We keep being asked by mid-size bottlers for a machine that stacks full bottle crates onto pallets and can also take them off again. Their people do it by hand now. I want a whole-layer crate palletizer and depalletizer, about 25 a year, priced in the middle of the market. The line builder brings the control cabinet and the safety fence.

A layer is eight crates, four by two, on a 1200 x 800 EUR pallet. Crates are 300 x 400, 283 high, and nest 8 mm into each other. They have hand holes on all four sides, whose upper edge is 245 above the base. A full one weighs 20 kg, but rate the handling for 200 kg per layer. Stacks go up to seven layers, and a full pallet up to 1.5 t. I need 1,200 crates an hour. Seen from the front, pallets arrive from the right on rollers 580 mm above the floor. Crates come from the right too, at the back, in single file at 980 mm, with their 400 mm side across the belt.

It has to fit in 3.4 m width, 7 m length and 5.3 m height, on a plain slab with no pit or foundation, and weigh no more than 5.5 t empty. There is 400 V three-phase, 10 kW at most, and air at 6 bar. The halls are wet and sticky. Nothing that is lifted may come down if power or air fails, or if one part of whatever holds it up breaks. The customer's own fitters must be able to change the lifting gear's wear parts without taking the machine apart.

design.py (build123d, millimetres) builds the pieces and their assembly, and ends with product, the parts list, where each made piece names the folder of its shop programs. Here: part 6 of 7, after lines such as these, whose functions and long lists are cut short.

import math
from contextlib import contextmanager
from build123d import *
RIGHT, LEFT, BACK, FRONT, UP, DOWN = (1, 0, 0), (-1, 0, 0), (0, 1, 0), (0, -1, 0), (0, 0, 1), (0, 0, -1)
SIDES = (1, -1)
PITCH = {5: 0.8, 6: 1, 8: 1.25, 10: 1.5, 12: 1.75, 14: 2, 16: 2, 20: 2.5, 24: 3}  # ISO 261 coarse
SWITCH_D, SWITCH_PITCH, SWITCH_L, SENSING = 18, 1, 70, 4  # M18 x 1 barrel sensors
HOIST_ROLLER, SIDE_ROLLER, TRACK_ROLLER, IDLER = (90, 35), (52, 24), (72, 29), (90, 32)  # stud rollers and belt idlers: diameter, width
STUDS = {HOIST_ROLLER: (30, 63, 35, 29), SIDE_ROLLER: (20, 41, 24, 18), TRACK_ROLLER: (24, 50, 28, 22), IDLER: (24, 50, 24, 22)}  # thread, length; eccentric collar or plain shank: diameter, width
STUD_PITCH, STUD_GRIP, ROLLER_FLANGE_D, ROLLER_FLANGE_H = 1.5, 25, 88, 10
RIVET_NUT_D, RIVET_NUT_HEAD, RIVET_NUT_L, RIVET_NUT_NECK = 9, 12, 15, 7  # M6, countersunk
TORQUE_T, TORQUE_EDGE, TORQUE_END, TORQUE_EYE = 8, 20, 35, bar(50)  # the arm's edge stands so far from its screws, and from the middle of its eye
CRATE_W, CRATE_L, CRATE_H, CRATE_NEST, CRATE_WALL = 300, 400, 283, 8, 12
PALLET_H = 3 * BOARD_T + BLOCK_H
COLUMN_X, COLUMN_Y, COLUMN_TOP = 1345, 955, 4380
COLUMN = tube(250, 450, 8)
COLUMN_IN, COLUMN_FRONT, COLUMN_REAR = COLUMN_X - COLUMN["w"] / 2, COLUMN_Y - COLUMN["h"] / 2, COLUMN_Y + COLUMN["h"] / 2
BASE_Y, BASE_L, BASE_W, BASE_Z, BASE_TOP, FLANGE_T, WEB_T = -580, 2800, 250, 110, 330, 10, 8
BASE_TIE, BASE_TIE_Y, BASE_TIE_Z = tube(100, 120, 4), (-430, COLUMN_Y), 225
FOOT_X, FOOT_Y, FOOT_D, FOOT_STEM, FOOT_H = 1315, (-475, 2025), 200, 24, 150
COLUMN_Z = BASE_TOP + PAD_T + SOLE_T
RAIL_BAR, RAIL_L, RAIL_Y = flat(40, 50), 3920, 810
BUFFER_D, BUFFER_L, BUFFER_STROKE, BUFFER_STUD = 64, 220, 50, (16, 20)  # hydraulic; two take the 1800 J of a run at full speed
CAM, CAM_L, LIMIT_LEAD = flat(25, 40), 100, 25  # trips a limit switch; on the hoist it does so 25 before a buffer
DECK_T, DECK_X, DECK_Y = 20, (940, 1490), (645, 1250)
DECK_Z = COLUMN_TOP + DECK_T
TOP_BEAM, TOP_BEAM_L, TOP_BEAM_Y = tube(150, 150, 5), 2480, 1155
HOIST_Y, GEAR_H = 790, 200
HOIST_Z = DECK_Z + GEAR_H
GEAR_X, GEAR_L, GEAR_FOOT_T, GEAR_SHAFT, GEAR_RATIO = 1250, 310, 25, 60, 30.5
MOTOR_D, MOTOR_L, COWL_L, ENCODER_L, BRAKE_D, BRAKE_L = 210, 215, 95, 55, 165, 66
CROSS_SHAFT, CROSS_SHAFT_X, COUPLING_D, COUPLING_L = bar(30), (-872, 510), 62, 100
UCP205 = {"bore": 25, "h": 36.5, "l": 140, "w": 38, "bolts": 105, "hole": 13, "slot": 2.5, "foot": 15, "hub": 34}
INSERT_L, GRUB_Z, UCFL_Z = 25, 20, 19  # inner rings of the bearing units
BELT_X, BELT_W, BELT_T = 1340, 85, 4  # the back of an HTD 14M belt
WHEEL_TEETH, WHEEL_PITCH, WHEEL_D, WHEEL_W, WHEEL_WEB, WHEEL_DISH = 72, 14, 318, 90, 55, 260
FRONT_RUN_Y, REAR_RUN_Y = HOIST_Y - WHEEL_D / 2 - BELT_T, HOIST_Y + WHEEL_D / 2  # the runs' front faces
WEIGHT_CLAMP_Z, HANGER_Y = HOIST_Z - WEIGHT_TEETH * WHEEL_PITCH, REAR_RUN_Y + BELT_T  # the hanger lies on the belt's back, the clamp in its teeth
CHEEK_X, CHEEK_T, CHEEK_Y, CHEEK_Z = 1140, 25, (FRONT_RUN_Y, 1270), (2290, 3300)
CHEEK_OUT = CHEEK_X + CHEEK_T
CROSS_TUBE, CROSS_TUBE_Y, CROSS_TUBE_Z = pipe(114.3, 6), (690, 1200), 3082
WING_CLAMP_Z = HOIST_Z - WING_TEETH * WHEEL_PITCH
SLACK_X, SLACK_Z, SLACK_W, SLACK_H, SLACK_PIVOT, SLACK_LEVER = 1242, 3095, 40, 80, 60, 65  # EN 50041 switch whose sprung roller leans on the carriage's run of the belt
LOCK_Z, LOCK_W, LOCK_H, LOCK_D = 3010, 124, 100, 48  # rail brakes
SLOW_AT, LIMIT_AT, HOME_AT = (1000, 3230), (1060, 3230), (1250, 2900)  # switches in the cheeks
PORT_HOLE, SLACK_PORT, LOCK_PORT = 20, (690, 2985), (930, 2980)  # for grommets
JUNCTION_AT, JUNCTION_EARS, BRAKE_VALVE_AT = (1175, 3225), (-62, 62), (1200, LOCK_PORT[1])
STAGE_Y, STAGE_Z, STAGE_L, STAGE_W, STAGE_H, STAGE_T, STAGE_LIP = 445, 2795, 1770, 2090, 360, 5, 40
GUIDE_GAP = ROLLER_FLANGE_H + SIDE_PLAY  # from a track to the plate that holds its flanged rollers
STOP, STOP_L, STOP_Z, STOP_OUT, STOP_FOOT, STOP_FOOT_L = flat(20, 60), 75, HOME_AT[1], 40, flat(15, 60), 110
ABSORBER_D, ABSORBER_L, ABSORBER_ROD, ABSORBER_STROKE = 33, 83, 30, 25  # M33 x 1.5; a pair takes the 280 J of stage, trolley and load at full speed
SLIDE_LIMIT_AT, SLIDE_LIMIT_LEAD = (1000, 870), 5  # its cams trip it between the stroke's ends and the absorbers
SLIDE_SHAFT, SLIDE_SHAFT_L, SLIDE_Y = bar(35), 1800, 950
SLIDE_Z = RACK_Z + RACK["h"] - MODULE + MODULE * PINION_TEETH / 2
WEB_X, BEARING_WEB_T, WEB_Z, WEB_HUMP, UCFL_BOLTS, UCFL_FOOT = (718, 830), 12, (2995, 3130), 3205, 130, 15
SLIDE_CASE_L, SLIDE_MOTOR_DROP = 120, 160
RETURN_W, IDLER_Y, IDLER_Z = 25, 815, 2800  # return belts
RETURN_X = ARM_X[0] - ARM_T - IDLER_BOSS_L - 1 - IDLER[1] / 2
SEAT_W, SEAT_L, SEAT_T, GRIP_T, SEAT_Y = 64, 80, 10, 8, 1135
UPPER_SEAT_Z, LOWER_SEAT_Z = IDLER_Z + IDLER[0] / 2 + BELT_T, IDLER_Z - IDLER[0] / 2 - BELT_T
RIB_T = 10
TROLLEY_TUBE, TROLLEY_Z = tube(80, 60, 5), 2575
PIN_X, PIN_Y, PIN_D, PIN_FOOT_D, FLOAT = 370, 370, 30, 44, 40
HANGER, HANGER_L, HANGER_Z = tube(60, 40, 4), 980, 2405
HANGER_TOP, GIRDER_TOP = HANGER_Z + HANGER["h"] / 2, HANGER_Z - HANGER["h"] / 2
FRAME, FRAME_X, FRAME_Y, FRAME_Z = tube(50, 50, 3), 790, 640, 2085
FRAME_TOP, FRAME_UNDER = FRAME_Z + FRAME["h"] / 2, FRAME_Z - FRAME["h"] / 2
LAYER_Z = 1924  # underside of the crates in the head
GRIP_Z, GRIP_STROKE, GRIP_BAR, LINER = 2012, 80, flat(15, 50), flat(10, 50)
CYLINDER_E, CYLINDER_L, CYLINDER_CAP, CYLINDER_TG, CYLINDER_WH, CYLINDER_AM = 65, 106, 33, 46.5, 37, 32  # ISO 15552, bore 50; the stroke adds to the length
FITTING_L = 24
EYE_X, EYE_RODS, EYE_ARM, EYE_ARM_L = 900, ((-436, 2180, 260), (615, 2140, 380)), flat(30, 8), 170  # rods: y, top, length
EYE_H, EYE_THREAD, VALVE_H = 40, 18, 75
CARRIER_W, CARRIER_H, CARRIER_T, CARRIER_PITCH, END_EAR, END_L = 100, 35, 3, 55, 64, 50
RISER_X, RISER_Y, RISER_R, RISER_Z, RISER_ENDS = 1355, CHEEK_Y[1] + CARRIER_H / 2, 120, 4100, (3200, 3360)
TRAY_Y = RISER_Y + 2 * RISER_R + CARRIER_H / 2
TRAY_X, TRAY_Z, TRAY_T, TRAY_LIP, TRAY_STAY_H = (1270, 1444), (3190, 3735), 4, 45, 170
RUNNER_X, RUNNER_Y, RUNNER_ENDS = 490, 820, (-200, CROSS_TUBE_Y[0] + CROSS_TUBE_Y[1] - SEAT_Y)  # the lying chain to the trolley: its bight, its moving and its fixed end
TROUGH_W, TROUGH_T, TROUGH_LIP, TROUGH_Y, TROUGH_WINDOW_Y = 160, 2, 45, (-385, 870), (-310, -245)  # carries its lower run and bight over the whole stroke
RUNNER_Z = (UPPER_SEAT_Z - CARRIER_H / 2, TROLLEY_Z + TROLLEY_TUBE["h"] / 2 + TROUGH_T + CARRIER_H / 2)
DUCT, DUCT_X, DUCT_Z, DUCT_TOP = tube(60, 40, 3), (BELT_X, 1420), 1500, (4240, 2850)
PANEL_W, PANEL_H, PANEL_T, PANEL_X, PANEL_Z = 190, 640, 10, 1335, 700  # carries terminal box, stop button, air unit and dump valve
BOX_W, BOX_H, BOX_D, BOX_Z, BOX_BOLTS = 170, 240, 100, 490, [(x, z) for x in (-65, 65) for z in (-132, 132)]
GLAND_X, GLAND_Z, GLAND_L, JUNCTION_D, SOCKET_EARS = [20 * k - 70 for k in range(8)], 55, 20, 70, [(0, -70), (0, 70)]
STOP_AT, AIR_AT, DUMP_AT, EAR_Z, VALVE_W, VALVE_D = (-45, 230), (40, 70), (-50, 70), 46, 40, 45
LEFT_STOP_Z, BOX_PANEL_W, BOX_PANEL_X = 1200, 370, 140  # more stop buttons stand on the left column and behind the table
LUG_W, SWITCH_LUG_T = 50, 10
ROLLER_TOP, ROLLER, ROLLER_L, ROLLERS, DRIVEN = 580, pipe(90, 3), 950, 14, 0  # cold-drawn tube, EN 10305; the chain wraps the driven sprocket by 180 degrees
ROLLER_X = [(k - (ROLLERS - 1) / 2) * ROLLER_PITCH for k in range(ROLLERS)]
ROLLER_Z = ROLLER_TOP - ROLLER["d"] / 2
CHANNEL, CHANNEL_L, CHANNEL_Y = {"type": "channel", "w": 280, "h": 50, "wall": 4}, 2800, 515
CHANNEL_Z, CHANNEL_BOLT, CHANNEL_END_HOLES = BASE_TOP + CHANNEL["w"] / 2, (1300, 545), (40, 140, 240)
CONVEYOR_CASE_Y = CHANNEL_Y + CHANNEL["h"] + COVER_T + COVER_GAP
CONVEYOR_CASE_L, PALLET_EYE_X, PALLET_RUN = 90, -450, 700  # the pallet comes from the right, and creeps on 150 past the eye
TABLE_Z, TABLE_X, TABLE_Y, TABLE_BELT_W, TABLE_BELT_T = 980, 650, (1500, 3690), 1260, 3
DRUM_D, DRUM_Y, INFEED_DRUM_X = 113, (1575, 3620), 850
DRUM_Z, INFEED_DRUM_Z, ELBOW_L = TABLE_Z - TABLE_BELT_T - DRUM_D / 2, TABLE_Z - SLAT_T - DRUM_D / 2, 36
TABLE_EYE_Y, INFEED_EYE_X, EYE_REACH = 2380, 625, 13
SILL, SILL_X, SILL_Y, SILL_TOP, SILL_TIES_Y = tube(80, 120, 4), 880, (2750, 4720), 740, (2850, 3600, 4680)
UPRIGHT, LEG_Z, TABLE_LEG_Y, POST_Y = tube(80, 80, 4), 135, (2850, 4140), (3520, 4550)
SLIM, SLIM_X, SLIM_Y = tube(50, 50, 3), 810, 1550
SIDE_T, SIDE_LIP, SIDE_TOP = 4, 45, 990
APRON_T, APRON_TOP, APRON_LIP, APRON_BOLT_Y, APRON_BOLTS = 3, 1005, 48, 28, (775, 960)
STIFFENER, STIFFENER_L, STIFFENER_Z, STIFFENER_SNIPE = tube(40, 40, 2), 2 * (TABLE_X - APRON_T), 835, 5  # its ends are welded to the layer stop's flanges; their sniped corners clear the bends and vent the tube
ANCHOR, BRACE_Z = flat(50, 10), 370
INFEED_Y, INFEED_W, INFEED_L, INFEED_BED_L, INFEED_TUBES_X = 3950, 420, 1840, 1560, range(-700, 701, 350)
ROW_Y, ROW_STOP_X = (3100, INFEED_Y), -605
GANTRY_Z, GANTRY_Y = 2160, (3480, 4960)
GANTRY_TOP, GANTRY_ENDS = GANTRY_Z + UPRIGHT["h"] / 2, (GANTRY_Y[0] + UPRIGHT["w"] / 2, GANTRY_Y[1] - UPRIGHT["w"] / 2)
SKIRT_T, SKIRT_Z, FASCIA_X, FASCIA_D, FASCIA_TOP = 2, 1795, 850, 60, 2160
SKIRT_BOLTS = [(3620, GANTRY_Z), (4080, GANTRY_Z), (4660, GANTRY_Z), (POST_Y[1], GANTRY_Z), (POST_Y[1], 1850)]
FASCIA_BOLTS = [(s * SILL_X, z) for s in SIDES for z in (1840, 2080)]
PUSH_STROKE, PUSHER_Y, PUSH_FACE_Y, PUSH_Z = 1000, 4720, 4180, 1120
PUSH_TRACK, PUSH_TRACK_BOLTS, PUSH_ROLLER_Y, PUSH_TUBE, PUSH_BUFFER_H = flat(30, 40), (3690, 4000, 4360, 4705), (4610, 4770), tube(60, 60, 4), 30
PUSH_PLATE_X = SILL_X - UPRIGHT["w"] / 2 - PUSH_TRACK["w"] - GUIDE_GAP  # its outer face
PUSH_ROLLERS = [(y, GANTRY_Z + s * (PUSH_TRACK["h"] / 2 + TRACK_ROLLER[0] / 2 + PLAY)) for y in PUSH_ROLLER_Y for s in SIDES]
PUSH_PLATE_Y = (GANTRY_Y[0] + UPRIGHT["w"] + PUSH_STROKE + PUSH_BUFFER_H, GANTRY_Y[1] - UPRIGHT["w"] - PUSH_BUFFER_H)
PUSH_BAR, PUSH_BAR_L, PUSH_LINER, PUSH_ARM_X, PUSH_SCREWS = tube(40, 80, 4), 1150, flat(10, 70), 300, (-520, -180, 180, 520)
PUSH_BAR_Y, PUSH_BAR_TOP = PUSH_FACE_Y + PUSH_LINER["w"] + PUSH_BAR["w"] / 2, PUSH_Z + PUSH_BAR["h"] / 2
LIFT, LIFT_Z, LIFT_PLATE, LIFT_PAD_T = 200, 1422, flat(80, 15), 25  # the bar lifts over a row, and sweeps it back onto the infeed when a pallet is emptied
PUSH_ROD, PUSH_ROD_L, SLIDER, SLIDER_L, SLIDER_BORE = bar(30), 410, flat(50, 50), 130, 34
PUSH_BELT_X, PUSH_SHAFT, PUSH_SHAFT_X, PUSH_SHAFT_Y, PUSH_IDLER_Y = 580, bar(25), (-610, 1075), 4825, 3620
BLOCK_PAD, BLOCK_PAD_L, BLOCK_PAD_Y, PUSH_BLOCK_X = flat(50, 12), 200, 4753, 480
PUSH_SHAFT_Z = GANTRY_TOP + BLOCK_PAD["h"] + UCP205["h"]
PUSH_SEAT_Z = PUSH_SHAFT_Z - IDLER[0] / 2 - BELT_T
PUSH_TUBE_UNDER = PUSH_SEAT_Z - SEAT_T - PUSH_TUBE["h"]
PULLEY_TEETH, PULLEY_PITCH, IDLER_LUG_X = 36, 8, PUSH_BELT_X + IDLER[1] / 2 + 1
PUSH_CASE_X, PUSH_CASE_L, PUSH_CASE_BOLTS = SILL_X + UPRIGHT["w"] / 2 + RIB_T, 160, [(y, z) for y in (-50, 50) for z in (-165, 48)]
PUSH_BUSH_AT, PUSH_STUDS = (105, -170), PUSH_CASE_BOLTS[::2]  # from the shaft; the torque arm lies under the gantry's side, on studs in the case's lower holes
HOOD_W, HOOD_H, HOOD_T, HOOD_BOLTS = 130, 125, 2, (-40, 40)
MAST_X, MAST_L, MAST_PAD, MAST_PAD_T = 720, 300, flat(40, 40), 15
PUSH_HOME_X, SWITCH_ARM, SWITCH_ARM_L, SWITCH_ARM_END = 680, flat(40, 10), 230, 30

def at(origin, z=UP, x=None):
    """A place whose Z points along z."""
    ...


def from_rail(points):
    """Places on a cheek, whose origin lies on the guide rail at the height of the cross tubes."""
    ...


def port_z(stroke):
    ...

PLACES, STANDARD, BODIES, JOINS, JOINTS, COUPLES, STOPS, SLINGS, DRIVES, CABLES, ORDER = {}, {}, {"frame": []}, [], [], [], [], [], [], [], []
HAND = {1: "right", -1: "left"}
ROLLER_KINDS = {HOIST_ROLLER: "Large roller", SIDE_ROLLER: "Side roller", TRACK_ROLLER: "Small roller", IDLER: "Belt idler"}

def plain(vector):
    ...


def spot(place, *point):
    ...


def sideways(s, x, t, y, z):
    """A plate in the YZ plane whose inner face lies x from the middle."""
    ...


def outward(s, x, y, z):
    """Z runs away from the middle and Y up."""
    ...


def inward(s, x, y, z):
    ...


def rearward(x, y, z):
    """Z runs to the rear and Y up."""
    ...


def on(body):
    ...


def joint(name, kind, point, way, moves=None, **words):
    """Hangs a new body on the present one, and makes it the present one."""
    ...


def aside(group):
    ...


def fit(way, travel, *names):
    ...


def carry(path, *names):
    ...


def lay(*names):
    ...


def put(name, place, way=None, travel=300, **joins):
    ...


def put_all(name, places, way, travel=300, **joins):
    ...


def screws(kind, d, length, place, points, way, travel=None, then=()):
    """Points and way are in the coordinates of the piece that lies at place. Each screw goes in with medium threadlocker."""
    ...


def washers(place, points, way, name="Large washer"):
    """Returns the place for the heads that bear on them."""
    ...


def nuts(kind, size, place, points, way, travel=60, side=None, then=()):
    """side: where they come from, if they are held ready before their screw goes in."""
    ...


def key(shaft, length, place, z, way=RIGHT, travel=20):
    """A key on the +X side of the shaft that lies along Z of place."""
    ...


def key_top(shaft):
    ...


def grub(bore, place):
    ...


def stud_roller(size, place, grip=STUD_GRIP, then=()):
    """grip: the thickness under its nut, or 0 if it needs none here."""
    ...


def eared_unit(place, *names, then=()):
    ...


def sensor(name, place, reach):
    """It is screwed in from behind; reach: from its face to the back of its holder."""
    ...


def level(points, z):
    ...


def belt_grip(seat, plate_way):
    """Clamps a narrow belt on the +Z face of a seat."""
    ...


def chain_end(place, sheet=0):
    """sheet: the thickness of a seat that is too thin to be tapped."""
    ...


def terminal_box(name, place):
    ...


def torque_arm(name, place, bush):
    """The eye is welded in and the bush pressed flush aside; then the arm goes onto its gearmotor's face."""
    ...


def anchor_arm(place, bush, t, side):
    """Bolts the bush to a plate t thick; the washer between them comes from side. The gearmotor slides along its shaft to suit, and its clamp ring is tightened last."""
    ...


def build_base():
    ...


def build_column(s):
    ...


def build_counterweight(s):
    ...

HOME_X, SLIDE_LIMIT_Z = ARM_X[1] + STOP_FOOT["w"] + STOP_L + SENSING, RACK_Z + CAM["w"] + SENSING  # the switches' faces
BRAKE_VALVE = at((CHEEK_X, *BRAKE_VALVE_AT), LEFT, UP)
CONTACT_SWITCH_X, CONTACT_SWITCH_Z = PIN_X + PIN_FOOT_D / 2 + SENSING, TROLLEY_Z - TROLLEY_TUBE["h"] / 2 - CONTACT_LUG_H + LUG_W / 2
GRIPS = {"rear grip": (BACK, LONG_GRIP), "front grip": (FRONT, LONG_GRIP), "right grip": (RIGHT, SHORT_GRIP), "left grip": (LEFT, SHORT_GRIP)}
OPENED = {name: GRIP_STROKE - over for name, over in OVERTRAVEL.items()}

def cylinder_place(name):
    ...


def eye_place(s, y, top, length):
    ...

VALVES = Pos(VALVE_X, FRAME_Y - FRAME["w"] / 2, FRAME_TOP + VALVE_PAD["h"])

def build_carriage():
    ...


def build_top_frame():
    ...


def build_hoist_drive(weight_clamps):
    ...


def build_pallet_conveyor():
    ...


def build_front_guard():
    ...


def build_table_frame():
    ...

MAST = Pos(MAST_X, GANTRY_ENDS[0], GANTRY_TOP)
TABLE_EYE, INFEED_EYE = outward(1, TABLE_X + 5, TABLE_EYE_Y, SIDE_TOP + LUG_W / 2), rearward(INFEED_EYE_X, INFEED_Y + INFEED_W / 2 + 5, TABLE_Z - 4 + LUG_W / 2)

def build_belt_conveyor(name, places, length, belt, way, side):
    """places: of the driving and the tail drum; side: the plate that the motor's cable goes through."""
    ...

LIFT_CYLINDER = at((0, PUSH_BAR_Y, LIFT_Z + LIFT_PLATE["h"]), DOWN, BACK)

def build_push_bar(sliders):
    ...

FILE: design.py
def build_pusher():
    seats = [at((s * PUSH_BELT_X, PUSHER_Y, PUSH_SEAT_Z - SEAT_T)) for s in SIDES]
    inner = PUSH_PLATE_X - STUD_GRIP
    with aside("pusher"):
        with joint("pusher", "slide", (0, PUSHER_Y, GANTRY_Z), FRONT, range=[0, PUSH_STROKE]):
            cross = put("Pusher tube", at((-inner, PUSHER_Y, PUSH_TUBE_UNDER + PUSH_TUBE["h"] / 2), RIGHT), UP)
            for s in SIDES:
                put("Pusher plate", sideways(s, inner, STUD_GRIP, PUSHER_Y, GANTRY_Z), (s, 0, 0), weld=[cross])
            put_all("Clamp seat", seats, UP, weld=[cross])
            arms = put_all("Pusher arm", [at((s * PUSH_ARM_X - RIB_T / 2, PUSHER_Y, PUSH_TUBE_UNDER), RIGHT) for s in SIDES], DOWN, weld=[cross])
            sliders = [put("Pusher slider", at((s * PUSH_ARM_X, PUSH_BAR_Y, LIFT_Z)), FRONT, weld=[arm]) for s, arm in zip(SIDES, arms)]
            put("Lift plate", at((0, PUSH_BAR_Y, LIFT_Z)), DOWN, weld=sliders)
            build_push_bar(sliders)
            for s in SIDES:
                for y, z in PUSH_ROLLERS:
                    stud_roller(TRACK_ROLLER, outward(s, PUSH_PLATE_X, y, z))
                for y, way in zip(PUSH_PLATE_Y, (FRONT, BACK)):
                    put("Pusher buffer", at((s * (inner + STUD_GRIP / 2), y, GANTRY_Z), way), way, 40)
        put_all("Pusher track", [at((s * (PUSH_PLATE_X + GUIDE_GAP + PUSH_TRACK["w"] / 2), GANTRY_Y[0] + UPRIGHT["w"], GANTRY_Z), BACK, (-s, 0, 0)) for s in SIDES], FRONT, 1400)
    fit(UP, 1300, "@pusher")
    for s in SIDES:
        screws("Bolt", 16, 100, Pos(s * (SILL_X + UPRIGHT["w"] / 2), 0, GANTRY_Z), [(0, y) for y in PUSH_TRACK_BOLTS], (-s, 0, 0))
        put("Gantry skirt", sideways(s, SILL_X + UPRIGHT["w"] / 2, SKIRT_T, GANTRY_Y[0], GANTRY_Z), (s, 0, 0))
        screws("Bolt", 6, 16, Pos(s * (SILL_X + UPRIGHT["w"] / 2 + SKIRT_T)), [(0, *p) for p in SKIRT_BOLTS], (-s, 0, 0))
    STOPS.extend([{"joint": "pusher", "at": 0, "between": ["Pusher buffer-2", "Gantry rear-1"]}, {"joint": "pusher", "at": PUSH_STROKE, "between": ["Pusher buffer-1", "Gantry front-1"]}])
    line, d = at((0, PUSH_SHAFT_Y, PUSH_SHAFT_Z), RIGHT, UP), PUSH_SHAFT["d"]
    blocks = []

    def pillow_block(s, x):
        blocks.append(inward(s, x, PUSH_SHAFT_Y, PUSH_SHAFT_Z))
        with on("frame"):
            housing = put("Pusher pillow block", blocks[-1])
        fit((s, 0, 0), 650, housing, put("Pusher pillow insert", blocks[-1]))
        grub(d, blocks[-1])

    with joint("pusher shaft", "hinge", line.position, RIGHT):
        with aside("pusher shaft"):
            shaft = put("Pusher shaft", line * Pos(0, 0, PUSH_SHAFT_X[0]), UP)
            for s in SIDES:
                pillow_block(s, PUSH_BLOCK_X)
                hub = at((s * PUSH_BELT_X, PUSH_SHAFT_Y, PUSH_SHAFT_Z), (-s, 0, 0), UP)
                key(d, 40, hub, 9)
                put("Pulley", hub, (s, 0, 0), 550)
                screws("Set screw", 6, 12, hub, [(key_top(d) + 12, 0, GRUB_Z + 4)], LEFT)
            pillow_block(1, SILL_X)  # carries the gearmotor's end of the shaft, and is set in line in its slots
        fit(UP, 200, "@pusher shaft")
    for place in blocks:
        feet = [(s * UCP205["bolts"] / 2, UCP205["foot"] - UCP205["h"], 0) for s in SIDES]
        screws("Bolt", 10, 30, washers(place, feet, BACK), feet, FRONT)
    mount = outward(1, PUSH_CASE_X, PUSH_SHAFT_Y, PUSH_SHAFT_Z)
    with on("pusher shaft"):
        output = put("Pusher gearmotor shaft", line * Pos(0, 0, PUSH_CASE_X), clamp=[shaft])
    with aside("pusher gearmotor"):
        case, arm = put("Pusher gearmotor", mount), mount * Pos(0, 0, -TORQUE_T)
        fit(UP, 300, case, output)
        screws("Threaded rod", 10, 40, arm, [(*p, -15) for p in PUSH_STUDS], UP)
        torque_arm("Pusher torque arm", arm, PUSH_BUSH_AT)
        nuts("Nut", 10, arm, PUSH_STUDS, DOWN)
    fit(RIGHT, 200, "@pusher gearmotor")
    anchor_arm(arm, PUSH_BUSH_AT, RIB_T, BACK)
    for s, seat in zip(SIDES, seats):
        idler = stud_roller(IDLER, inward(s, IDLER_LUG_X, PUSH_IDLER_Y, PUSH_SHAFT_Z))
        belt = put("Pusher belt", at((s * PUSH_BELT_X, PUSH_IDLER_Y, PUSH_SHAFT_Z), RIGHT))
        lay(belt)
        with on("pusher"):
            plate = belt_grip(seat, (s, 0, 0))  # the belt's ends are fast in it
        COUPLES.append({"follows": JOINTS[-1]["name"], "drive": "pusher shaft", "between": [idler, f"Pulley-{SIDES.index(s) + 1}"], "belt": belt})
        if s > 0:
            COUPLES.append({"follows": "pusher shaft", "drive": "pusher", "ratio": -360 / (PULLEY_TEETH * PULLEY_PITCH), "between": ["Pulley-1", plate], "belt": belt})
        hood = at((s * PUSH_BELT_X, GANTRY_ENDS[1], GANTRY_TOP))
        put("Pulley hood", hood, UP)
        screws("Bolt", 6, 16, hood, [(x, 0, HOOD_T) for x in HOOD_BOLTS], DOWN)
    DRIVES.append({"joint": "pusher", "by": [case, output], "rated": 1700, "peak": 3400, "speed": 400, "brake": True})
    face = PUSH_TUBE_UNDER - SENSING
    sensor("Proximity switch", at((PUSH_HOME_X, PUSHER_Y, face), DOWN), face - GANTRY_TOP + UPRIGHT["h"] + SWITCH_ARM["h"])


def build_table():
    with aside("table"):
        build_table_frame()
        level([(s * x, y) for s in SIDES for x, y in ((SLIM_X, SLIM_Y), *((SILL_X, y) for y in TABLE_LEG_Y))], LEG_Z)
        for y in TABLE_LEG_Y:
            put("Table brace", at((UPRIGHT["w"] / 2 - SILL_X, y, BRACE_Z), RIGHT), BACK, 100)
            for s in SIDES:
                screws("Bolt", 10, 100, outward(s, SILL_X + UPRIGHT["w"] / 2, y, BRACE_Z), [(0, 0)], DOWN)
        with aside("layer stop"):
            apron = put("Layer stop", at((0, TABLE_Y[0] - APRON_T, SILL_TOP + 5), BACK, UP), FRONT)
            put("Stop stiffener", at((-STIFFENER_L / 2, TABLE_Y[0] + STIFFENER["w"] / 2, STIFFENER_Z), RIGHT), BACK, weld=[apron])
        fit(FRONT, 300, "@layer stop")
        for s in SIDES:
            place = outward(s, TABLE_X, TABLE_Y[0] + APRON_BOLT_Y, 0)
            screws("Bolt", 6, 16, place, [(0, z, -APRON_T) for z in APRON_BOLTS], UP, 25, [(0, 70, 0), (0, 0, 400)])
            nuts("Nut", 6, place, [(0, z, SIDE_T) for z in APRON_BOLTS], UP)
        build_belt_conveyor("table", [at((0, y, DRUM_Z), RIGHT) for y in DRUM_Y[::-1]], 2 * TABLE_X, at((0, DRUM_Y[0], DRUM_Z), RIGHT), RIGHT, "Right table side-1")
        build_belt_conveyor("infeed", [rearward(-s * INFEED_DRUM_X, INFEED_Y, INFEED_DRUM_Z) for s in SIDES], INFEED_W, at((-INFEED_DRUM_X, INFEED_Y, INFEED_DRUM_Z), FRONT), FRONT, "Rear infeed side-1")
        for eye in (TABLE_EYE, INFEED_EYE):
            sensor("Photo eye", eye, EYE_REACH + SWITCH_LUG_T)
        build_pusher()
        put("Gantry fascia", at((0, GANTRY_Y[0], SKIRT_Z), FRONT, UP), FRONT)
        screws("Bolt", 6, 16, Pos(0, GANTRY_Y[0] - SKIRT_T), [(x, 0, z) for x, z in FASCIA_BOLTS], BACK)
        screws("Threaded rod", 12, MAST_L, MAST, [(0, 0, MAST_L + 1)], DOWN)
        nuts("Nut", 12, MAST, [(0, 0, MAST_PAD_T)], UP, MAST_L)
        eye = MAST * at((0, 0, MAST_L + 1 - EYE_THREAD), DOWN)
        nuts("Nut", 12, eye, [(0, 0)], UP, 40, UP)
        put("Light barrier", eye, UP, 30)
        terminal_box("Table box", TABLE_BOX)
        eared_unit(TABLE_BOX * Pos(BOX_PANEL_X), "Stop station", "Stop button")
        eared_unit(LIFT_VALVE, "Lift valve")
    carry([(0, 0, 30), (0, 1500, 0)], "@table")
    screws("Bolt", 10, 20, Pos(0, SLIM_Y, BASE_TOP + ANCHOR["h"]), [(s * CHANNEL_BOLT[0], 0) for s in SIDES], DOWN)


TABLE_BOX = rearward(0, SILL_Y[1] + PANEL_T, SILL_TOP - SILL["h"] / 2)
PANEL = rearward(PANEL_X, COLUMN_REAR + PANEL_T, PANEL_Z)
COLUMN_BOX, DUMP, LIFT_VALVE = PANEL * Pos(0, BOX_Z), PANEL * Pos(*DUMP_AT), TABLE_BOX * Pos(-BOX_PANEL_X)
LEFT_STOP = outward(-1, COLUMN_X + COLUMN["w"] / 2, COLUMN_Y, LEFT_STOP_Z)


def build_electrics():
    terminal_box("Column box", COLUMN_BOX)
    put("Supply socket", COLUMN_BOX * Pos(0, 0, BOX_D), BACK, 50)
    screws("Cap screw", 6, 12, COLUMN_BOX, [(*p, BOX_D + 4) for p in SOCKET_EARS], DOWN)
    for place in (PANEL * Pos(*STOP_AT), LEFT_STOP):
        eared_unit(place, "Stop station", "Stop button")
    eared_unit(PANEL * Pos(*AIR_AT), "Air unit")
    eared_unit(DUMP, "Dump valve")
    z = [end + END_L / 2 for end in RISER_ENDS]
    with on("carriage"):
        moving = chain_end(rearward(RISER_X, CHEEK_Y[1], z[0]))
        upper = chain_end(at((RUNNER_X, RUNNER_ENDS[1], UPPER_SEAT_Z), DOWN))
    fixed = chain_end(at((RISER_X, TRAY_Y, z[1]), FRONT), TRAY_T)
    with on("trolley"):
        lower = chain_end(at((RUNNER_X, RUNNER_ENDS[0], RUNNER_Z[1] - CARRIER_H / 2)), TROUGH_T)
    riser = put("Riser chain", at((RISER_X, RISER_Y + RISER_R, RISER_Z), LEFT, UP), clamp=[moving, fixed])
    with on("stage"):  # the bight goes as far as the stage, and always stands in the trolley's trough
        runner = put("Runner chain", at((RUNNER_X, RUNNER_Y, sum(RUNNER_Z) / 2), RIGHT), clamp=[upper, lower])
    lay(riser)
    lay(runner)
    SLINGS.extend([[riser, "frame", "carriage"], [runner, "carriage", "trolley"]])


SET_DOWN = LAYER_Z - ROLLER_TOP - PALLET_H - 3 * (CRATE_H - CRATE_NEST)
ROW_RUNS = [y - TABLE_Y[0] - (k + 0.5) * CRATE_L for k, y in enumerate(ROW_Y)]


def build_load():
    # The load only lies on rollers, belts, hooks and the layer below
    top, pitch = ROLLER_TOP + PALLET_H, CRATE_H - CRATE_NEST
    with joint("pallet", "slide", (0, 0, ROLLER_TOP), LEFT, range=[0, PALLET_RUN], loose=True, after={**OPENED, "layer": SET_DOWN}):
        under = put("Pallet", at((0, 0, ROLLER_TOP)), RIGHT, 2200)
        for k in range(3):
            under = put("Crate layer", at((0, 0, top + k * pitch)), rests=[under])
            carry([(0, 0, 20), (-2200, 0, 0)], under)
        with joint("layer", "slide", (0, 0, LAYER_Z), DOWN, range=[0, SET_DOWN], loose=True, after=OPENED):
            carry([(0, 0, -300), (-2200, 0, 0)], put("Crate layer", at((0, 0, LAYER_Z))))
            ORDER[-1]["aside"] = {copy: [c * OPENED[name] for c in way] for name, (way, _) in GRIPS.items() for copy in BODIES[name]}
    for k, (name, y) in enumerate(zip(("first row", "second row"), ROW_Y)):
        with joint(name, "slide", (0, y, TABLE_Z), FRONT, range=[0, ROW_RUNS[k]], loose=True, **({"after": {"first row": ROW_RUNS[0]}} if k else {})):
            carry([(0, 0, 20), (0, -800, 0) if k == 0 else (1800, 0, 0)], put("Crate row", at((0, y, TABLE_Z))))


def build():
    build_base()
    for s in SIDES:
        build_column(s)
    clamps = [build_counterweight(s) for s in SIDES]
    build_carriage()
    build_top_frame()
    build_hoist_drive(clamps)
    build_pallet_conveyor()
    build_front_guard()
    build_table()
    build_electrics()
    build_load()
    build_cables()


# ================================================================ cables and hoses
# Ties hold each run every 300 mm and at both ends of the energy chains; they are left out
POWER, SIGNAL, SAFETY, AIR = "orange rubber", "dark grey rubber", "yellow rubber", "blue plastic"
LOOP_Z = 1800  # the bottom of the loop to the pusher


def via(body, *points):
    return [(body, Vector(p)) for p in points]

def cable(d, finish, *parts):
    """Runs from corner to corner, and rounds each to four diameters where there is room."""
    corners = [corner for part in parts for corner in part]
    ways = [(b - a).normalized() for (_, a), (_, b) in zip(corners, corners[1:])]
    rooms = [(b - a).length * (0.95 if k in (0, len(ways) - 1) else 0.49) for k, ((_, a), (_, b)) in enumerate(zip(corners, corners[1:]))]
    through = [(*corners[0], ways[0])]
    for k, (body, p) in enumerate(corners[1:-1]):
        cut = min(4 * d * math.tan(math.radians(ways[k].get_angle(ways[k + 1])) / 2), *rooms[k:k + 2])
        through += [(body, p - ways[k] * cut, ways[k]), (body, p + ways[k + 1] * cut, ways[k + 1])] if cut > 0.5 else [(body, p, ways[k])]
    through.append((*corners[-1], ways[-1]))
    CABLES.append({"d": d, "finish": finish, "through": [[body, plain(p), plain(way)] for body, p, way in through]})


def half_turn(body, centre, start, side, steps=12):
    """Corners round a half circle that begins at centre + start and passes centre + side."""
    centre, start, side = Vector(centre), Vector(start), Vector(side)
    angles = [math.pi * (k + 0.5) / steps for k in range(steps)]
    return [(body, centre + (start * math.cos(a) + side * math.sin(a)) / math.cos(angles[0])) for a in angles]


def gland(box, k, end, *reach):
    """The tip of a gland on the top (end 1) or bottom (-1) of a terminal box, and points straight out from it."""
    return via("frame", *[spot(box, GLAND_X[k], end * (BOX_H / 2 + GLAND_L + r), GLAND_Z) for r in (0, *reach)])


def belt_cords():
    r = (WHEEL_D + BELT_T) / 2
    for s in SIDES:
        x = s * BELT_X
        cable(2, "black rubber", via("carriage", (x, HOIST_Y - r, WING_CLAMP_Z)), half_turn("frame", (x, HOIST_Y, HOIST_Z), (0, -r, 0), (0, 0, r)), via(f"{HAND[s]} counterweight", (x, HOIST_Y + r, WEIGHT_CLAMP_Z)))
    r = (IDLER[0] + BELT_T) / 2
    for s in SIDES:
        for e in SIDES:
            x = s * RETURN_X
            cable(2, "black rubber", via("carriage", (x, SEAT_Y + 10 * e, IDLER_Z + r)), half_turn("stage", (x, STAGE_Y + e * IDLER_Y, IDLER_Z), (0, 0, r), (0, e * r, 0), 6), via("trolley", (x, 10 * e, IDLER_Z - r)))


def hoist_cables():
    y, rear, motor = COLUMN_REAR + DUCT["h"] / 2, DECK_Y[1] + 18, outward(1, GEAR_X, HOIST_Y, HOIST_Z)

    def over_the_beam(k, d, dx, inset, lane, x):
        """It passes the deck's edge inboard of the column, clear of the riser chain."""
        duct, up, top = DUCT_X[0] + dx, COLUMN_IN - inset, DECK_Z + TOP_BEAM["h"] + d / 2 + 3
        return gland(COLUMN_BOX, k, 1, 40) + via("frame", (duct, y, DUCT_Z - 40), (duct, y, DUCT_TOP[0] + 66 + dx), (up, y + 10, DUCT_TOP[0] + 66 + dx), (up, rear, COLUMN_TOP - 8), (up, rear, top), (up, lane, top), (x, lane, top))

    for k, d, dx, inset, lane, port, turn in ((7, 14, -16, 42, 1140, -22, 910), (6, 8, -2, 26, 1122, 25, 885)):  # motor and brake
        tip = spot(motor, port, 135, 121 - GEAR_L - MOTOR_L)
        cable(d, POWER, over_the_beam(k, d, dx, inset, lane, turn), via("frame", (turn, lane, tip[2]), (turn, *tip[1:]), tip))
    tip = spot(motor, 80, 0, -GEAR_L - MOTOR_L - COWL_L - 25)
    cable(8, SIGNAL, over_the_beam(5, 8, 12, 14, 1108, tip[0]), via("frame", (tip[0], 1060, tip[2]), tip))


def riser_cables():
    y, fixed, motor_z = COLUMN_REAR + DUCT["h"] / 2, RISER_Y + 2 * RISER_R, SLIDE_Z - SLIDE_MOTOR_DROP

    def up_the_riser(dx, lane, z):
        x, lane = DUCT_X[1] + dx, RISER_X + lane
        return (via("frame", (x, y, DUCT_Z - 40), (x, y, DUCT_TOP[1] + 40), (x + 44, y, 2970), (x + 44, 1380, 3050), (lane, fixed, TRAY_Z[0] - 30), (lane, fixed, RISER_ENDS[1]))
                + half_turn("frame", (lane, RISER_Y + RISER_R, RISER_Z), (0, RISER_R, 0), (0, 0, RISER_R), 6) + via("carriage", (lane, RISER_Y, RISER_ENDS[0]), (lane, RISER_Y, z)))

    for k, d, finish, dx, lane, z, x in ((3, 14, POWER, -18, -32, 3125, -10), (2, 8, SIGNAL, -6.5, -14, 3105, 35)):  # slide motor with brake, and encoder
        cable(d, finish, gland(COLUMN_BOX, k, 1, 40), up_the_riser(dx, lane, z), via("carriage", (x, RISER_Y, z), (x, RISER_Y - 22, WEB_Z[0] + 35), (x, CROSS_TUBE_Y[1], motor_z), (x, SLIDE_Y + 125, motor_z)))
    air = spot(DUMP, -VALVE_W / 2, 0, 15)
    starts = (gland(COLUMN_BOX, 1, 1, 40), gland(COLUMN_BOX, 0, 1, 40), via("frame", air, (1445, *air[1:]), (1445, air[1], 1380)))
    for k, (d, finish, dx, lane, z) in enumerate(((10, SIGNAL, 3, 2, 3060), (8, SAFETY, 12.5, 18, 3045), (8, AIR, 21, 34, 3030))):  # 24 V with fieldbus, safety circuits, air
        cable(d, finish, starts[k], up_the_riser(dx, lane, z), via("carriage", (box_entry(2 - k)[0][1].X, RISER_Y, z)), box_entry(2 - k))


def box_entry(k):
    """Up behind the rear cross tube and into the back of the junction box."""
    x, y, z = CHEEK_X - JUNCTION_D + 8 + 10.5 * k, CHEEK_Y[1] - 4, JUNCTION_AT[1] - 30
    return via("carriage", (x, y, CROSS_TUBE_Z + 12), (x, y, z), (x, JUNCTION_AT[0] + 50, z))


def carriage_cables():
    front, rear, (valve_y, valve_z) = JUNCTION_AT[0] - 50, CHEEK_Y[1] - 4, BRAKE_VALVE_AT
    cable(5, SAFETY, via("carriage", spot(BRAKE_VALVE, 0, 15, VALVE_D + 20), (1055, valve_y + 15, valve_z), (1055, rear, valve_z), (1110, rear, valve_z + 35)), box_entry(3))
    cable(8, AIR, via("carriage", (1120, valve_y + 32, valve_z), (1120, rear, valve_z)), box_entry(4))
    x, (y, z) = HOME_X + SWITCH_L, HOME_AT
    cable(5, SIGNAL, via("carriage", (x, y, z), (x + 22, y, z), (x + 22, y + 35, z), (x + 22, y + 35, valve_z), (1130, y + 35, valve_z), (1130, rear, valve_z + 35)), box_entry(5))
    x = COLUMN_IN - CAM["w"] - SENSING - SWITCH_L
    for (y, z), turn in ((LIMIT_AT, x - 20), (SLOW_AT, x - 36)):
        cable(5, SAFETY, via("carriage", (x, y, z), (turn, y, z), (turn, front, z)))
    x, y = SLIDE_LIMIT_AT
    cable(5, SAFETY, via("carriage", (x, y, SLIDE_LIMIT_Z + SWITCH_L), (x, y, 3100), (1076, y, 3100), (1076, y, 3255), (1076, front, 3255)))
    for s in SIDES:
        (y, z), x = SLACK_PORT, s * 1095
        tip = (s * SLACK_X, FRONT_RUN_Y + SLACK_W / 2, SLACK_Z - SLACK_H / 2 - GLAND_L)
        onward = [(x, 775, 3200), (x, front, 3200)] if s > 0 else [(x, 775, 3140), (x + 60, 720, 3140), (1085, 720, 3140), (1085, 720, 3185), (1085, front, 3185)]
        cable(5, SAFETY, via("carriage", tip, (*tip[:2], z), (tip[0], y, z), (x, y, z), (x, 775, z), *onward))
        (y, z), x, out = LOCK_PORT, 1112 + 8 * s, s * (CHEEK_OUT + LOCK_D / 2)
        over = [] if s > 0 else [(x, front, z), (x, front, 3136), (1060, 1160, 3136), (-1060, 1160, 3136), (-x, front, 3136), (-x, front, z)]
        cable(6, AIR, via("carriage", (x, valve_y - 32, z), *over, (s * x, y, z), (out, y, z), (out, RAIL_Y + LOCK_W / 2, z)))  # to the rail brakes


def runner_cables():
    r, top, down = (RUNNER_Z[0] - RUNNER_Z[1]) / 2, spot(VALVES, 0, 0, VALVE_H), sum(TROUGH_WINDOW_Y) / 2
    side = (HANGER_L - HANGER["w"]) / 2

    def into_terminal(dx):
        return via("head", (top[0] + dx, top[1], top[2] + 90), (top[0] + dx, *top[1:]))

    for d, finish, s in ((10, SIGNAL, -1), (8, AIR, 1)):
        x, y, z = RUNNER_X + 16 * s, JUNCTION_AT[0] + 20 - 10 * s, HANGER_TOP + d / 2 + 1
        cable(d, finish, via("carriage", (CHEEK_X - JUNCTION_D, y, 3190), (x, y, 3190), (x, 775, 3150), (x, 775, 2960), (x, 670, 2960), (x, 670, RUNNER_Z[0]), (x, RUNNER_ENDS[1], RUNNER_Z[0])),
              half_turn("stage", (x, RUNNER_Y, RUNNER_Z[1] + r), (0, 0, r), (0, r, 0), 6), via("trolley", (x, RUNNER_ENDS[0], RUNNER_Z[1]), (x, down, RUNNER_Z[1]), (x, down, TROLLEY_Z - 40)),
              via("head", (side + 9 * s, down + 20, z), (side + 9 * s, PIN_Y + 80, z)), into_terminal(16 * s))
    x, y, z = CONTACT_SWITCH_X + SWITCH_L, PIN_Y + HANGER["w"] / 2 + 4, CONTACT_SWITCH_Z
    cable(5, SIGNAL, via("trolley", (x, PIN_Y, z), (x + 35, PIN_Y, z), (x + 35, PIN_Y + 100, z)), into_terminal(48))
    cable(5, SIGNAL, via("trolley", (-x, -PIN_Y, z), (-x - 35, -PIN_Y, z), (-x - 35, 80 - PIN_Y, z)),
          via("head", (-side, 160 - PIN_Y, HANGER_TOP + 4), (-side, y, HANGER_TOP + 4), (60 - side, y, HANGER_Z), (top[0] - 48, y, HANGER_Z)), into_terminal(-48))


def cylinder_ends(stroke):
    """Where both hoses and the sensor's lead meet a cylinder."""
    return [(6, AIR, (0, CYLINDER_E / 2 + FITTING_L, z)) for z in port_z(stroke)] + [(4, SIGNAL, (-4 - CYLINDER_E / 2, 2.6, -100))]


def head_cables():
    used = {1: 0, -1: 0}

    def lane(s, d, finish, end):
        """Leaves the valve terminal toward one side, along the frame's inner faces. end gives the last corners from the lane's x, y and z."""
        k = used[s]
        used[s] += 1
        inset, z = FRAME["w"] + 4 + 8 * (k % 2), FRAME_UNDER + 10 + 9 * (k // 2)
        x, y, start = s * (FRAME_X - inset), FRAME_Y - inset, spot(VALVES, s * (5 + 8 * k), -22, 30)
        cable(d, finish, via("head", start, (start[0], y, start[2]), (start[0], y, z), *end(x, y, z)))

    for name, s, corners in (("right grip", 1, 1), ("front grip", 1, 2), ("rear grip", -1, 0), ("left grip", -1, 1)):
        place, way = cylinder_place(name), GRIPS[name][0]
        for k, (d, finish, tip) in enumerate(cylinder_ends(GRIP_STROKE)):
            def end(x, y, z):
                turn = spot(place, tip[0], 100 + 25 * k, tip[2])
                over = (turn[0], way[1] * y) if way[1] else (x, turn[1])
                return [*[(x, y, z), (x, -y, z)][:corners], (*over, z), (*over, turn[2]), turn, spot(place, *tip)]
            lane(s, d, finish, end)
    for s in SIDES:
        for eye_y, top, length in EYE_RODS:
            def end(x, y, z):
                turn, tip = (spot(eye_place(s, eye_y, top, length), -s * reach, 0, -EYE_THREAD - 5) for reach in (35, 12))
                down = min(turn[1], y - 40)
                return [(x, y, z), (x, down, z), (x, down, FRAME_UNDER - 15), (*turn[:2], FRAME_UNDER - 15), turn, tip]
            lane(s, 4, SIGNAL, end)


def down_the_column(k, reach, x):
    start = gland(COLUMN_BOX, k, -1, reach)
    return start + via("frame", (x, start[1][1].Y, start[1][1].Z), (x, start[1][1].Y, BASE_TOP - 30))


def base_cables():
    stop, coil = spot(PANEL, STOP_AT[0] + 24, STOP_AT[1] + 34, 30), spot(DUMP, -11, 15, VALVE_D + 10)
    cable(6, SAFETY, gland(COLUMN_BOX, 2, -1, 35), via("frame", (*stop[:2], stop[2] + 35), stop))
    cable(6, SAFETY, gland(COLUMN_BOX, 0, -1, 25), via("frame", (1428, coil[1], 990), (1428, *coil[1:]), coil))
    cable(8, AIR, via("frame", spot(PANEL, AIR_AT[0] - 38, AIR_AT[1], 30), spot(DUMP, VALVE_W / 2, 0, 30)))
    tie, tip = BASE_TIE_Z + BASE_TIE["h"] / 2 + 7, spot(rearward(ROLLER_X[DRIVEN], CONVEYOR_CASE_Y, ROLLER_Z), -250, -45, CONVEYOR_CASE_L + 70)
    cable(10, POWER, down_the_column(6, 65, 1182), via("frame", (1182, COLUMN_Y - 20, tie), (tip[0], COLUMN_Y - 20, tie), (tip[0], COLUMN_Y - 80, tip[2]), tip))
    tip = (PALLET_EYE_X, CHANNEL_Y + 2 + SWITCH_L, BASE_TOP + CHANNEL["w"] + LUG_W / 2)
    cable(5, SIGNAL, down_the_column(7, 50, 1172), via("frame", (1172, COLUMN_Y, tie), (tip[0], COLUMN_Y, tie), (tip[0], tip[1] + 40, tip[2]), tip))
    tip, y, z = spot(LEFT_STOP, -24, -34, 20), COLUMN_REAR + 110, COLUMN_Z + 15
    cable(6, SAFETY, gland(COLUMN_BOX, 3, -1, 30), via("frame", (1335, y, 990), (1335, y, z), (1160, y, z), (1160, y - 40, tie), (1160, COLUMN_Y + 20, tie), (-1190, COLUMN_Y + 20, tie), (-1190, y, tie), (-1190, y, z),
                                                       (tip[0], y, z), (*tip[:2], z), tip))


def table_cables():
    under, rear = SILL_TOP - SILL["h"] - 10, SILL_Y[1] + PANEL_T + GLAND_Z
    feed = gland(TABLE_BOX, 0, -1, 70)[::-1]
    cable(14, POWER, down_the_column(5, 85, 1196), via("frame", (1196, 1700, BASE_TOP - 30), (760, 2300, under), (760, rear, under), (760, rear, feed[0][1].Z)), feed)
    start, tip = spot(DUMP, 0, -32, 25), spot(LIFT_VALVE, 0, -32, 25)
    cable(8, AIR, via("frame", start, (*start[:2], 640), (1212, 1310, 600), (1212, 1310, BASE_TOP - 30), (1212, 1705, BASE_TOP - 30), (778, 2305, under), (778, tip[1] - 100, under), (778, tip[1], under - 25), (tip[0], tip[1], under - 25), tip))
    for k, tip, out, rise in ((1, (TABLE_X - 2, DRUM_Y[1], DRUM_Z - ELBOW_L), (62, 0, 0), (TABLE_X + 60, DRUM_Y[1] + 40)),
                              (7, (-INFEED_DRUM_X, INFEED_Y + INFEED_W / 2 - 2, INFEED_DRUM_Z - ELBOW_L), (0, 62, 0), (30 - INFEED_DRUM_X, INFEED_Y + INFEED_W / 2 + 60))):
        start = gland(TABLE_BOX, k, -1, 100)
        cable(8, POWER, start, via("frame", (rise[0], rear, start[1][1].Z), (rise[0], rear - 60, under), (*rise, under), (*rise, SILL_TOP + 60), Vector(tip) + Vector(out), tip))
    for k, eye in ((2, TABLE_EYE), (3, INFEED_EYE)):
        start, turn = gland(TABLE_BOX, k, -1, 80 + 20 * k), spot(eye, 0, 0, SWITCH_L + 75)
        cable(5, SIGNAL, start, via("frame", (turn[0], rear, start[1][1].Z), (turn[0], rear - 100, under), (*turn[:2], under), turn, spot(eye, 0, 0, SWITCH_L)))
    tip = spot(TABLE_BOX, BOX_PANEL_X + 24, 34, 30)
    cable(6, SAFETY, gland(TABLE_BOX, 7, 1, 30), via("frame", (*tip[:2], tip[2] + 135), tip))
    tip = spot(LIFT_VALVE, 0, 15, VALVE_D + 20)
    cable(5, SIGNAL, gland(TABLE_BOX, 4, 1, 25), via("frame", (30, tip[1] + 25, 845), (tip[0], tip[1] + 25, 845), (tip[0], tip[1] + 25, tip[2]), tip))


def pusher_cables():
    post, under = POST_Y[1] + UPRIGHT["w"] / 2 + 8, GANTRY_TOP - UPRIGHT["h"] - 8

    def up_the_post(k, x, z):
        start = gland(TABLE_BOX, k, 1, 50 + 15 * k)
        return start + via("frame", (x, start[1][1].Y, start[1][1].Z), (x, post, start[1][1].Z), (x, post, z))

    tip, y = spot(outward(1, PUSH_CASE_X, PUSH_SHAFT_Y, PUSH_SHAFT_Z), 45, -105, PUSH_CASE_L + 140), GANTRY_Y[1] + 20
    cable(10, POWER, up_the_post(0, 905, under), via("frame", (880, PUSH_SHAFT_Y, under), (880, y, under), (880, y, tip[2]), (tip[0], y, tip[2]), tip))
    z = GANTRY_TOP + MAST_L + 5
    cable(4, SIGNAL, up_the_post(1, 892, under), via("frame", (867, PUSH_SHAFT_Y, under), (867, y - 10, under), (848, y - 10, GANTRY_TOP + 4), (848, GANTRY_ENDS[0], GANTRY_TOP + 4),
                                                     (MAST_X + 30, GANTRY_ENDS[0], GANTRY_TOP + 4), (MAST_X + 30, GANTRY_ENDS[0], z), (MAST_X + 12, GANTRY_ENDS[0], z)))
    z = PUSH_TUBE_UNDER - SENSING - SWITCH_L
    cable(5, SIGNAL, up_the_post(2, 882, z - 25), via("frame", (882, PUSHER_Y, z - 25), (PUSH_HOME_X, PUSHER_Y, z - 25), (PUSH_HOME_X, PUSHER_Y, z)))
    for k, (d, finish, tip) in enumerate(cylinder_ends(LIFT)):  # they hang in a loop from the middle of the pusher's stroke
        x, step, port = 852 + 10 * k, 8 * k, spot(LIFT_VALVE, -VALVE_W / 2, 16 * k - 8, 22)
        start = up_the_post(3, x, LOOP_Z) if k == 2 else via("frame", port, (x, *port[1:]), (x, port[1], SILL_TOP + 40 + step), (x, post, SILL_TOP + 40 + step), (x, post, LOOP_Z))
        middle, face, arm, top = PUSHER_Y - PUSH_STROKE / 2, PUSHER_Y - PUSH_TUBE["w"] / 2 - 4, PUSH_ARM_X + RIB_T, LIFT_Z + SLIDER_L + step
        turn = spot(LIFT_CYLINDER, tip[0], 100 + step, tip[2])
        cable(d, finish, start, via("frame", (x, post + 20, LOOP_Z + 30), (828, post + 20, LOOP_Z + 40 + step), (828, post - 110, LOOP_Z + 40 + step), (x, post - 200, under), (x, middle, under), (x, middle, LOOP_Z - step)),
              via("pusher", (730 - step, face, LOOP_Z - step), (730 - step, face, GANTRY_Z - step), (arm + 20 + step, face, GANTRY_Z - step), (arm, face - step, GANTRY_Z - 120), (arm, face - step, top),
                  (arm, PUSH_BAR_Y + 100, top), (turn[0], PUSH_BAR_Y + 100, top), turn, spot(LIFT_CYLINDER, *tip)))


def build_cables():
    for run in (belt_cords, hoist_cables, riser_cables, carriage_cables, runner_cables, head_cables, base_cables, table_cables, pusher_cables):
        run()


# ================================================================ pieces
STEEL, STAINLESS, BLUE = "mild steel S235", "stainless steel 304", "#0f3583 paint"
MADE = {
    (STEEL, BLUE): [
        "Base sole", "Base web", "Base flange", "Base tie", "Foot pad", "Column pad", "Column sole", "Right column", "Left column", "Column lug", "Buffer ledge", "Buffer gusset", "Limit cam", "Slow cam",
        "Long duct", "Short duct", "Service panel", "Tray stay", "Chain tray", "Drive deck", "Gear stop", "Top beam", "Bracket gusset", "Bracket plate", "Keeper vee", "Vee foot", "Wheel guard",
        "Weight plate", "Weight end plate", "Weight hanger", "Weight spacer", "Cheek", "Cross tube", "Wing", "Bearing web", "Motor web", "Roller bridge", "Bridge foot", "Roller lug", "Idler boss", "Strike plate",
        "Seat hanger", "Clamp seat", "Chain seat", "Chain arm", "Front plate", "Rear plate", "Outer arm", "Inner arm", "Arm end", "Stop block", "Stop foot", "Trolley plate", "Trolley tube",
        "Trolley rib", "Chain trough", "Pin sleeve", "Contact lug", "Switch lug", "Hanger beam", "Hanger side", "Table sill", "Sill tie", "Table leg", "Slim leg", "Slim tie", "Table anchor", "Right table side",
        "Left table side", "Rear infeed side", "Front infeed side", "Table bed tube", "Infeed bed tube", "Table bed", "Infeed bed", "Edge strip", "Lane guide", "Queue guide", "Row stop", "Outrigger", "Table fence",
        "Front post", "Rear post", "Gantry side", "Gantry front", "Gantry rear", "Gantry skirt", "Gantry fascia", "Idler lug", "Block pad", "Pusher mount", "Switch arm", "Box panel", "Pulley hood",
        "Pusher plate", "Pusher slider", "Pusher tube", "Pusher arm", "Lift plate", "Lift pad", "Push bar", "Torque fork", "Jack lug", "Mast pad", "Pin spacer", "Girder spacer", "Leg spacer", "Gantry spacer",
        "Slide torque arm", "Pallet torque arm", "Pusher torque arm", "Torque eye"],
    ("wear steel 450 HB", BLUE): ["Track"],
    (STEEL, "zinc steel"): [
        "End washer", "Pin washer", "Front channel", "Rear channel", "Eye lug", "Standoff", "Roller tube", "Plain journal", "Sprocket journal", "Table brace", "Channel end", "Tension block",
        "Pallet guide", "Guide post", "Guide tie", "Tie end", "Torque lug"],
    ("structural steel S355", "zinc steel"): ["Drive journal"],
    ("galvanised steel DX51D", "zinc steel"): ["Chain cover"],
    (STEEL, "blackened steel"): ["Bearing housing", "Floating housing", "Belt keeper", "Roller cartridge"],
    ("steel C45", "zinc steel"): ["Cross shaft"],
    ("steel C45", "bright steel"): ["Slide shaft", "Slide pinion", "Slide rack", "Pusher shaft", "Pusher track"],
    ("hardened shaft steel", "chrome"): ["Pusher rod", "Guide rod"],
    ("steel C45", "chrome"): ["Float pin", "Guide rail"],
    (STAINLESS, "stainless steel"): [
        "Rail shim", "Head girder", "Contact rail", "Long frame tube", "Short frame tube", "Perforated plate", "Cylinder angle", "Long grip bar", "Short grip bar", "Hook", "Eye arm", "Valve pad",
        "Guard leg", "Leg plate", "Leg socket", "Tie rod", "Tie socket", "Tie flange", "Stay rod", "Front guard", "Layer stop", "Stop stiffener", "Frame spacer"],
    ("aluminium 6061-T6", "anodised aluminium"): ["Guide block", "Tie clamp", "Stay clamp", "Guard prop"],
    ("acetal (POM)", "white plastic"): ["Front shoe", "Rear shoe", "Chain guide", "Long centring rail", "Short centring rail", "Push liner"],
}
PIECES = {name: {"folder": name.lower().replace(" ", "_"), "material": material, "finish": finish} for (material, finish), names in MADE.items() for name in names}


def thread(male, d, start, end, pitch=None):
    return {"male": male, "d": d, "pitch": pitch or PITCH[d], "from": plain(start), "to": plain(end)}


def tapped(d, points, depth):
    return [thread(False, d, (*p, 0), (*p, depth)) for p in points]


def buy(description, material, finish, grams, **words):
    """grams: the mass of each piece of the unit."""
    for name, mass in grams.items():
        PIECES[name] = {"bought": description, "material": material, "finish": finish, "grams": mass, **words}


def tell(names, **words):
    for name in names:
        PIECES[name].update(words)


def fine_taps(names, d, pitch, points, way, depth):
    for name in names:
        PIECES[name].setdefault("threads", []).extend(thread(False, d, Vector(p), Vector(p) + Vector(way) * depth, pitch) for p in points)


fine_taps(["Cheek"], SWITCH_D, SWITCH_PITCH, from_rail([SLOW_AT, LIMIT_AT, HOME_AT]), UP, CHEEK_T)
fine_taps(["Switch lug", "Eye lug", "Contact lug"], SWITCH_D, SWITCH_PITCH, [(0, LUG_W / 2)], UP, SWITCH_LUG_T)
fine_taps(["Switch arm"], SWITCH_D, SWITCH_PITCH, [(0, SWITCH_ARM["h"] / 2, SWITCH_ARM_END)], FRONT, SWITCH_ARM["h"])
fine_taps(["Stop block"], ABSORBER_D, STUD_PITCH, [(-STOP["w"] / 2, 0, STOP_OUT)], RIGHT, STOP["w"])
buy("levelling foot 200, stem M24 x 120, 40 kN", "steel", "black paint", {"Levelling foot": 2600}, threads=[thread(True, FOOT_STEM, (0, 0, 45), (0, 0, FOOT_H))])
buy("large washer ISO 7093 M10", "steel", "zinc steel", {"Large washer": 12})
buy("thin nut ISO 8675 M30 x 1.5", "steel", "zinc steel", {"Thin nut M30x1.5": 110}, threads=[thread(False, STUDS[HOIST_ROLLER][0], (0, 0, 0), (0, 0, 15), STUD_PITCH)])
buy("blind rivet nut M6, countersunk head, sheet 1.5-4.5, steel", "steel", "zinc steel", {"Rivet nut": 4}, threads=[thread(False, 6, (0, 0, -RIVET_NUT_NECK), (0, 0, -RIVET_NUT_L))])
buy("open tube-end grommet 60 x 40", "rubber", "black rubber", {"Duct grommet": 8})
buy("push-in cable grommet for a 20 hole in plate", "rubber", "black rubber", {"Cheek grommet": 9})
buy("push-in cable grommet for a 20 hole in sheet", "rubber", "black rubber", {"Side grommet": 3})
buy("snap-in blanking plug for a 20 hole", "LDPE", "light grey plastic", {"Blanking plug": 1})
PIECES.update({"Dowel": {"bought": "ISO2338 16x40"}, "Rail dowel": {"bought": "ISO2338 10x50"}, "Arm dowel": {"bought": "ISO2338 10x16"}, "Washer M14": {"bought": "ISO7089 M14", "finish": "zinc steel"}})
PIECES["Bearing inner ring"] = PIECES["Bearing outer ring"] = {"bought": "BEARING 6205"}
buy("hydraulic buffer 64 x 220, stroke 50, 1700 J, stud M16", "steel", "light grey paint", {"Hoist buffer": 2200, "Hoist buffer plunger": 900})
tell(["Hoist buffer"], threads=[thread(True, BUFFER_STUD[0], (0, 0, 0), (0, 0, -BUFFER_STUD[1]))])
buy("self-compensating shock absorber M33 x 1.5, stroke 25, 170 J", "steel", "blackened steel", {"Slide buffer": 400, "Slide buffer plunger": 50})
tell(["Slide buffer"], threads=[thread(True, ABSORBER_D, (0, 0, 0), (0, 0, -ABSORBER_L), STUD_PITCH)])
tell(["Hoist buffer plunger", "Slide buffer plunger"], finish="chrome")
buy("shock absorber lock nut M33 x 1.5", "steel", "blackened steel", {"Buffer nut": 40}, threads=[thread(False, ABSORBER_D, (0, 0, 0), (0, 0, 8), STUD_PITCH)])
buy("cellular crane buffer 125 x 190, stud M12", "foam", "black rubber", {"Weight buffer": 1300}, threads=[thread(True, 12, (0, 0, 0), (0, 0, -35))])
buy("rubber stop buffer 40 x 30, stud M8", "rubber", "black rubber", {"Pusher buffer": 75}, threads=[thread(True, 8, (0, 0, 0), (0, 0, -23))])
for name, size, grams in (("Guide bush", "20 x 23 x 21.5, flange 30", 20), ("Pusher bush", "30 x 34 x 26, flange 42", 46)):
    buy(f"flanged composite bush {size}", "mild steel strip with sintered bronze and PTFE lining", "tin-plated steel", {name: grams})
buy("sealed eccentric stud track roller 90 x 35, M30 x 1.5, collar 35", "bearing steel 100Cr6", "bright steel", {"Large roller stud": 770, "Large roller ring": 1300})
buy("sealed eccentric stud track roller 52 x 24, M20 x 1.5, collar 24", "bearing steel 100Cr6", "bright steel", {"Side roller stud": 220, "Side roller ring": 260})
buy("sealed flanged eccentric stud track roller 72 x 29, flange 88, M24 x 1.5, collar 28", "bearing steel 100Cr6", "bright steel", {"Small roller stud": 460, "Small roller ring": 730})
buy("toothed idler HTD 8M, 36 teeth, flanged, on sealed bearings and stud M24 x 1.5", "steel", "blackened steel", {"Belt idler stud": 420, "Belt idler ring": 1150})
for size, kind in ROLLER_KINDS.items():
    tell([f"{kind} stud"], threads=[thread(True, STUDS[size][0], (0, 0, -STUDS[size][3]), (0, 0, -STUDS[size][1]), STUD_PITCH)])
buy("pillow block bearing UCP206, zinc plated", "cast iron", "zinc steel", {"Hoist pillow block": 1100, "Hoist pillow insert": 200})
buy("pillow block bearing UCP205", "cast iron", BLUE, {"Pusher pillow block": 680, "Pusher pillow insert": 130})
buy("oval flange bearing unit UCFL207", "cast iron", BLUE, {"Flange unit": 950, "Flange unit insert": 280})

for insert, shaft in (("Hoist pillow insert", CROSS_SHAFT), ("Pusher pillow insert", PUSH_SHAFT), ("Flange unit insert", SLIDE_SHAFT)):
    tell([insert], material="bearing steel 100Cr6", finish="bright steel", threads=[thread(False, 6, (0, shaft["d"] / 2 + 6, GRUB_Z), (0, shaft["d"] / 2, GRUB_Z))])
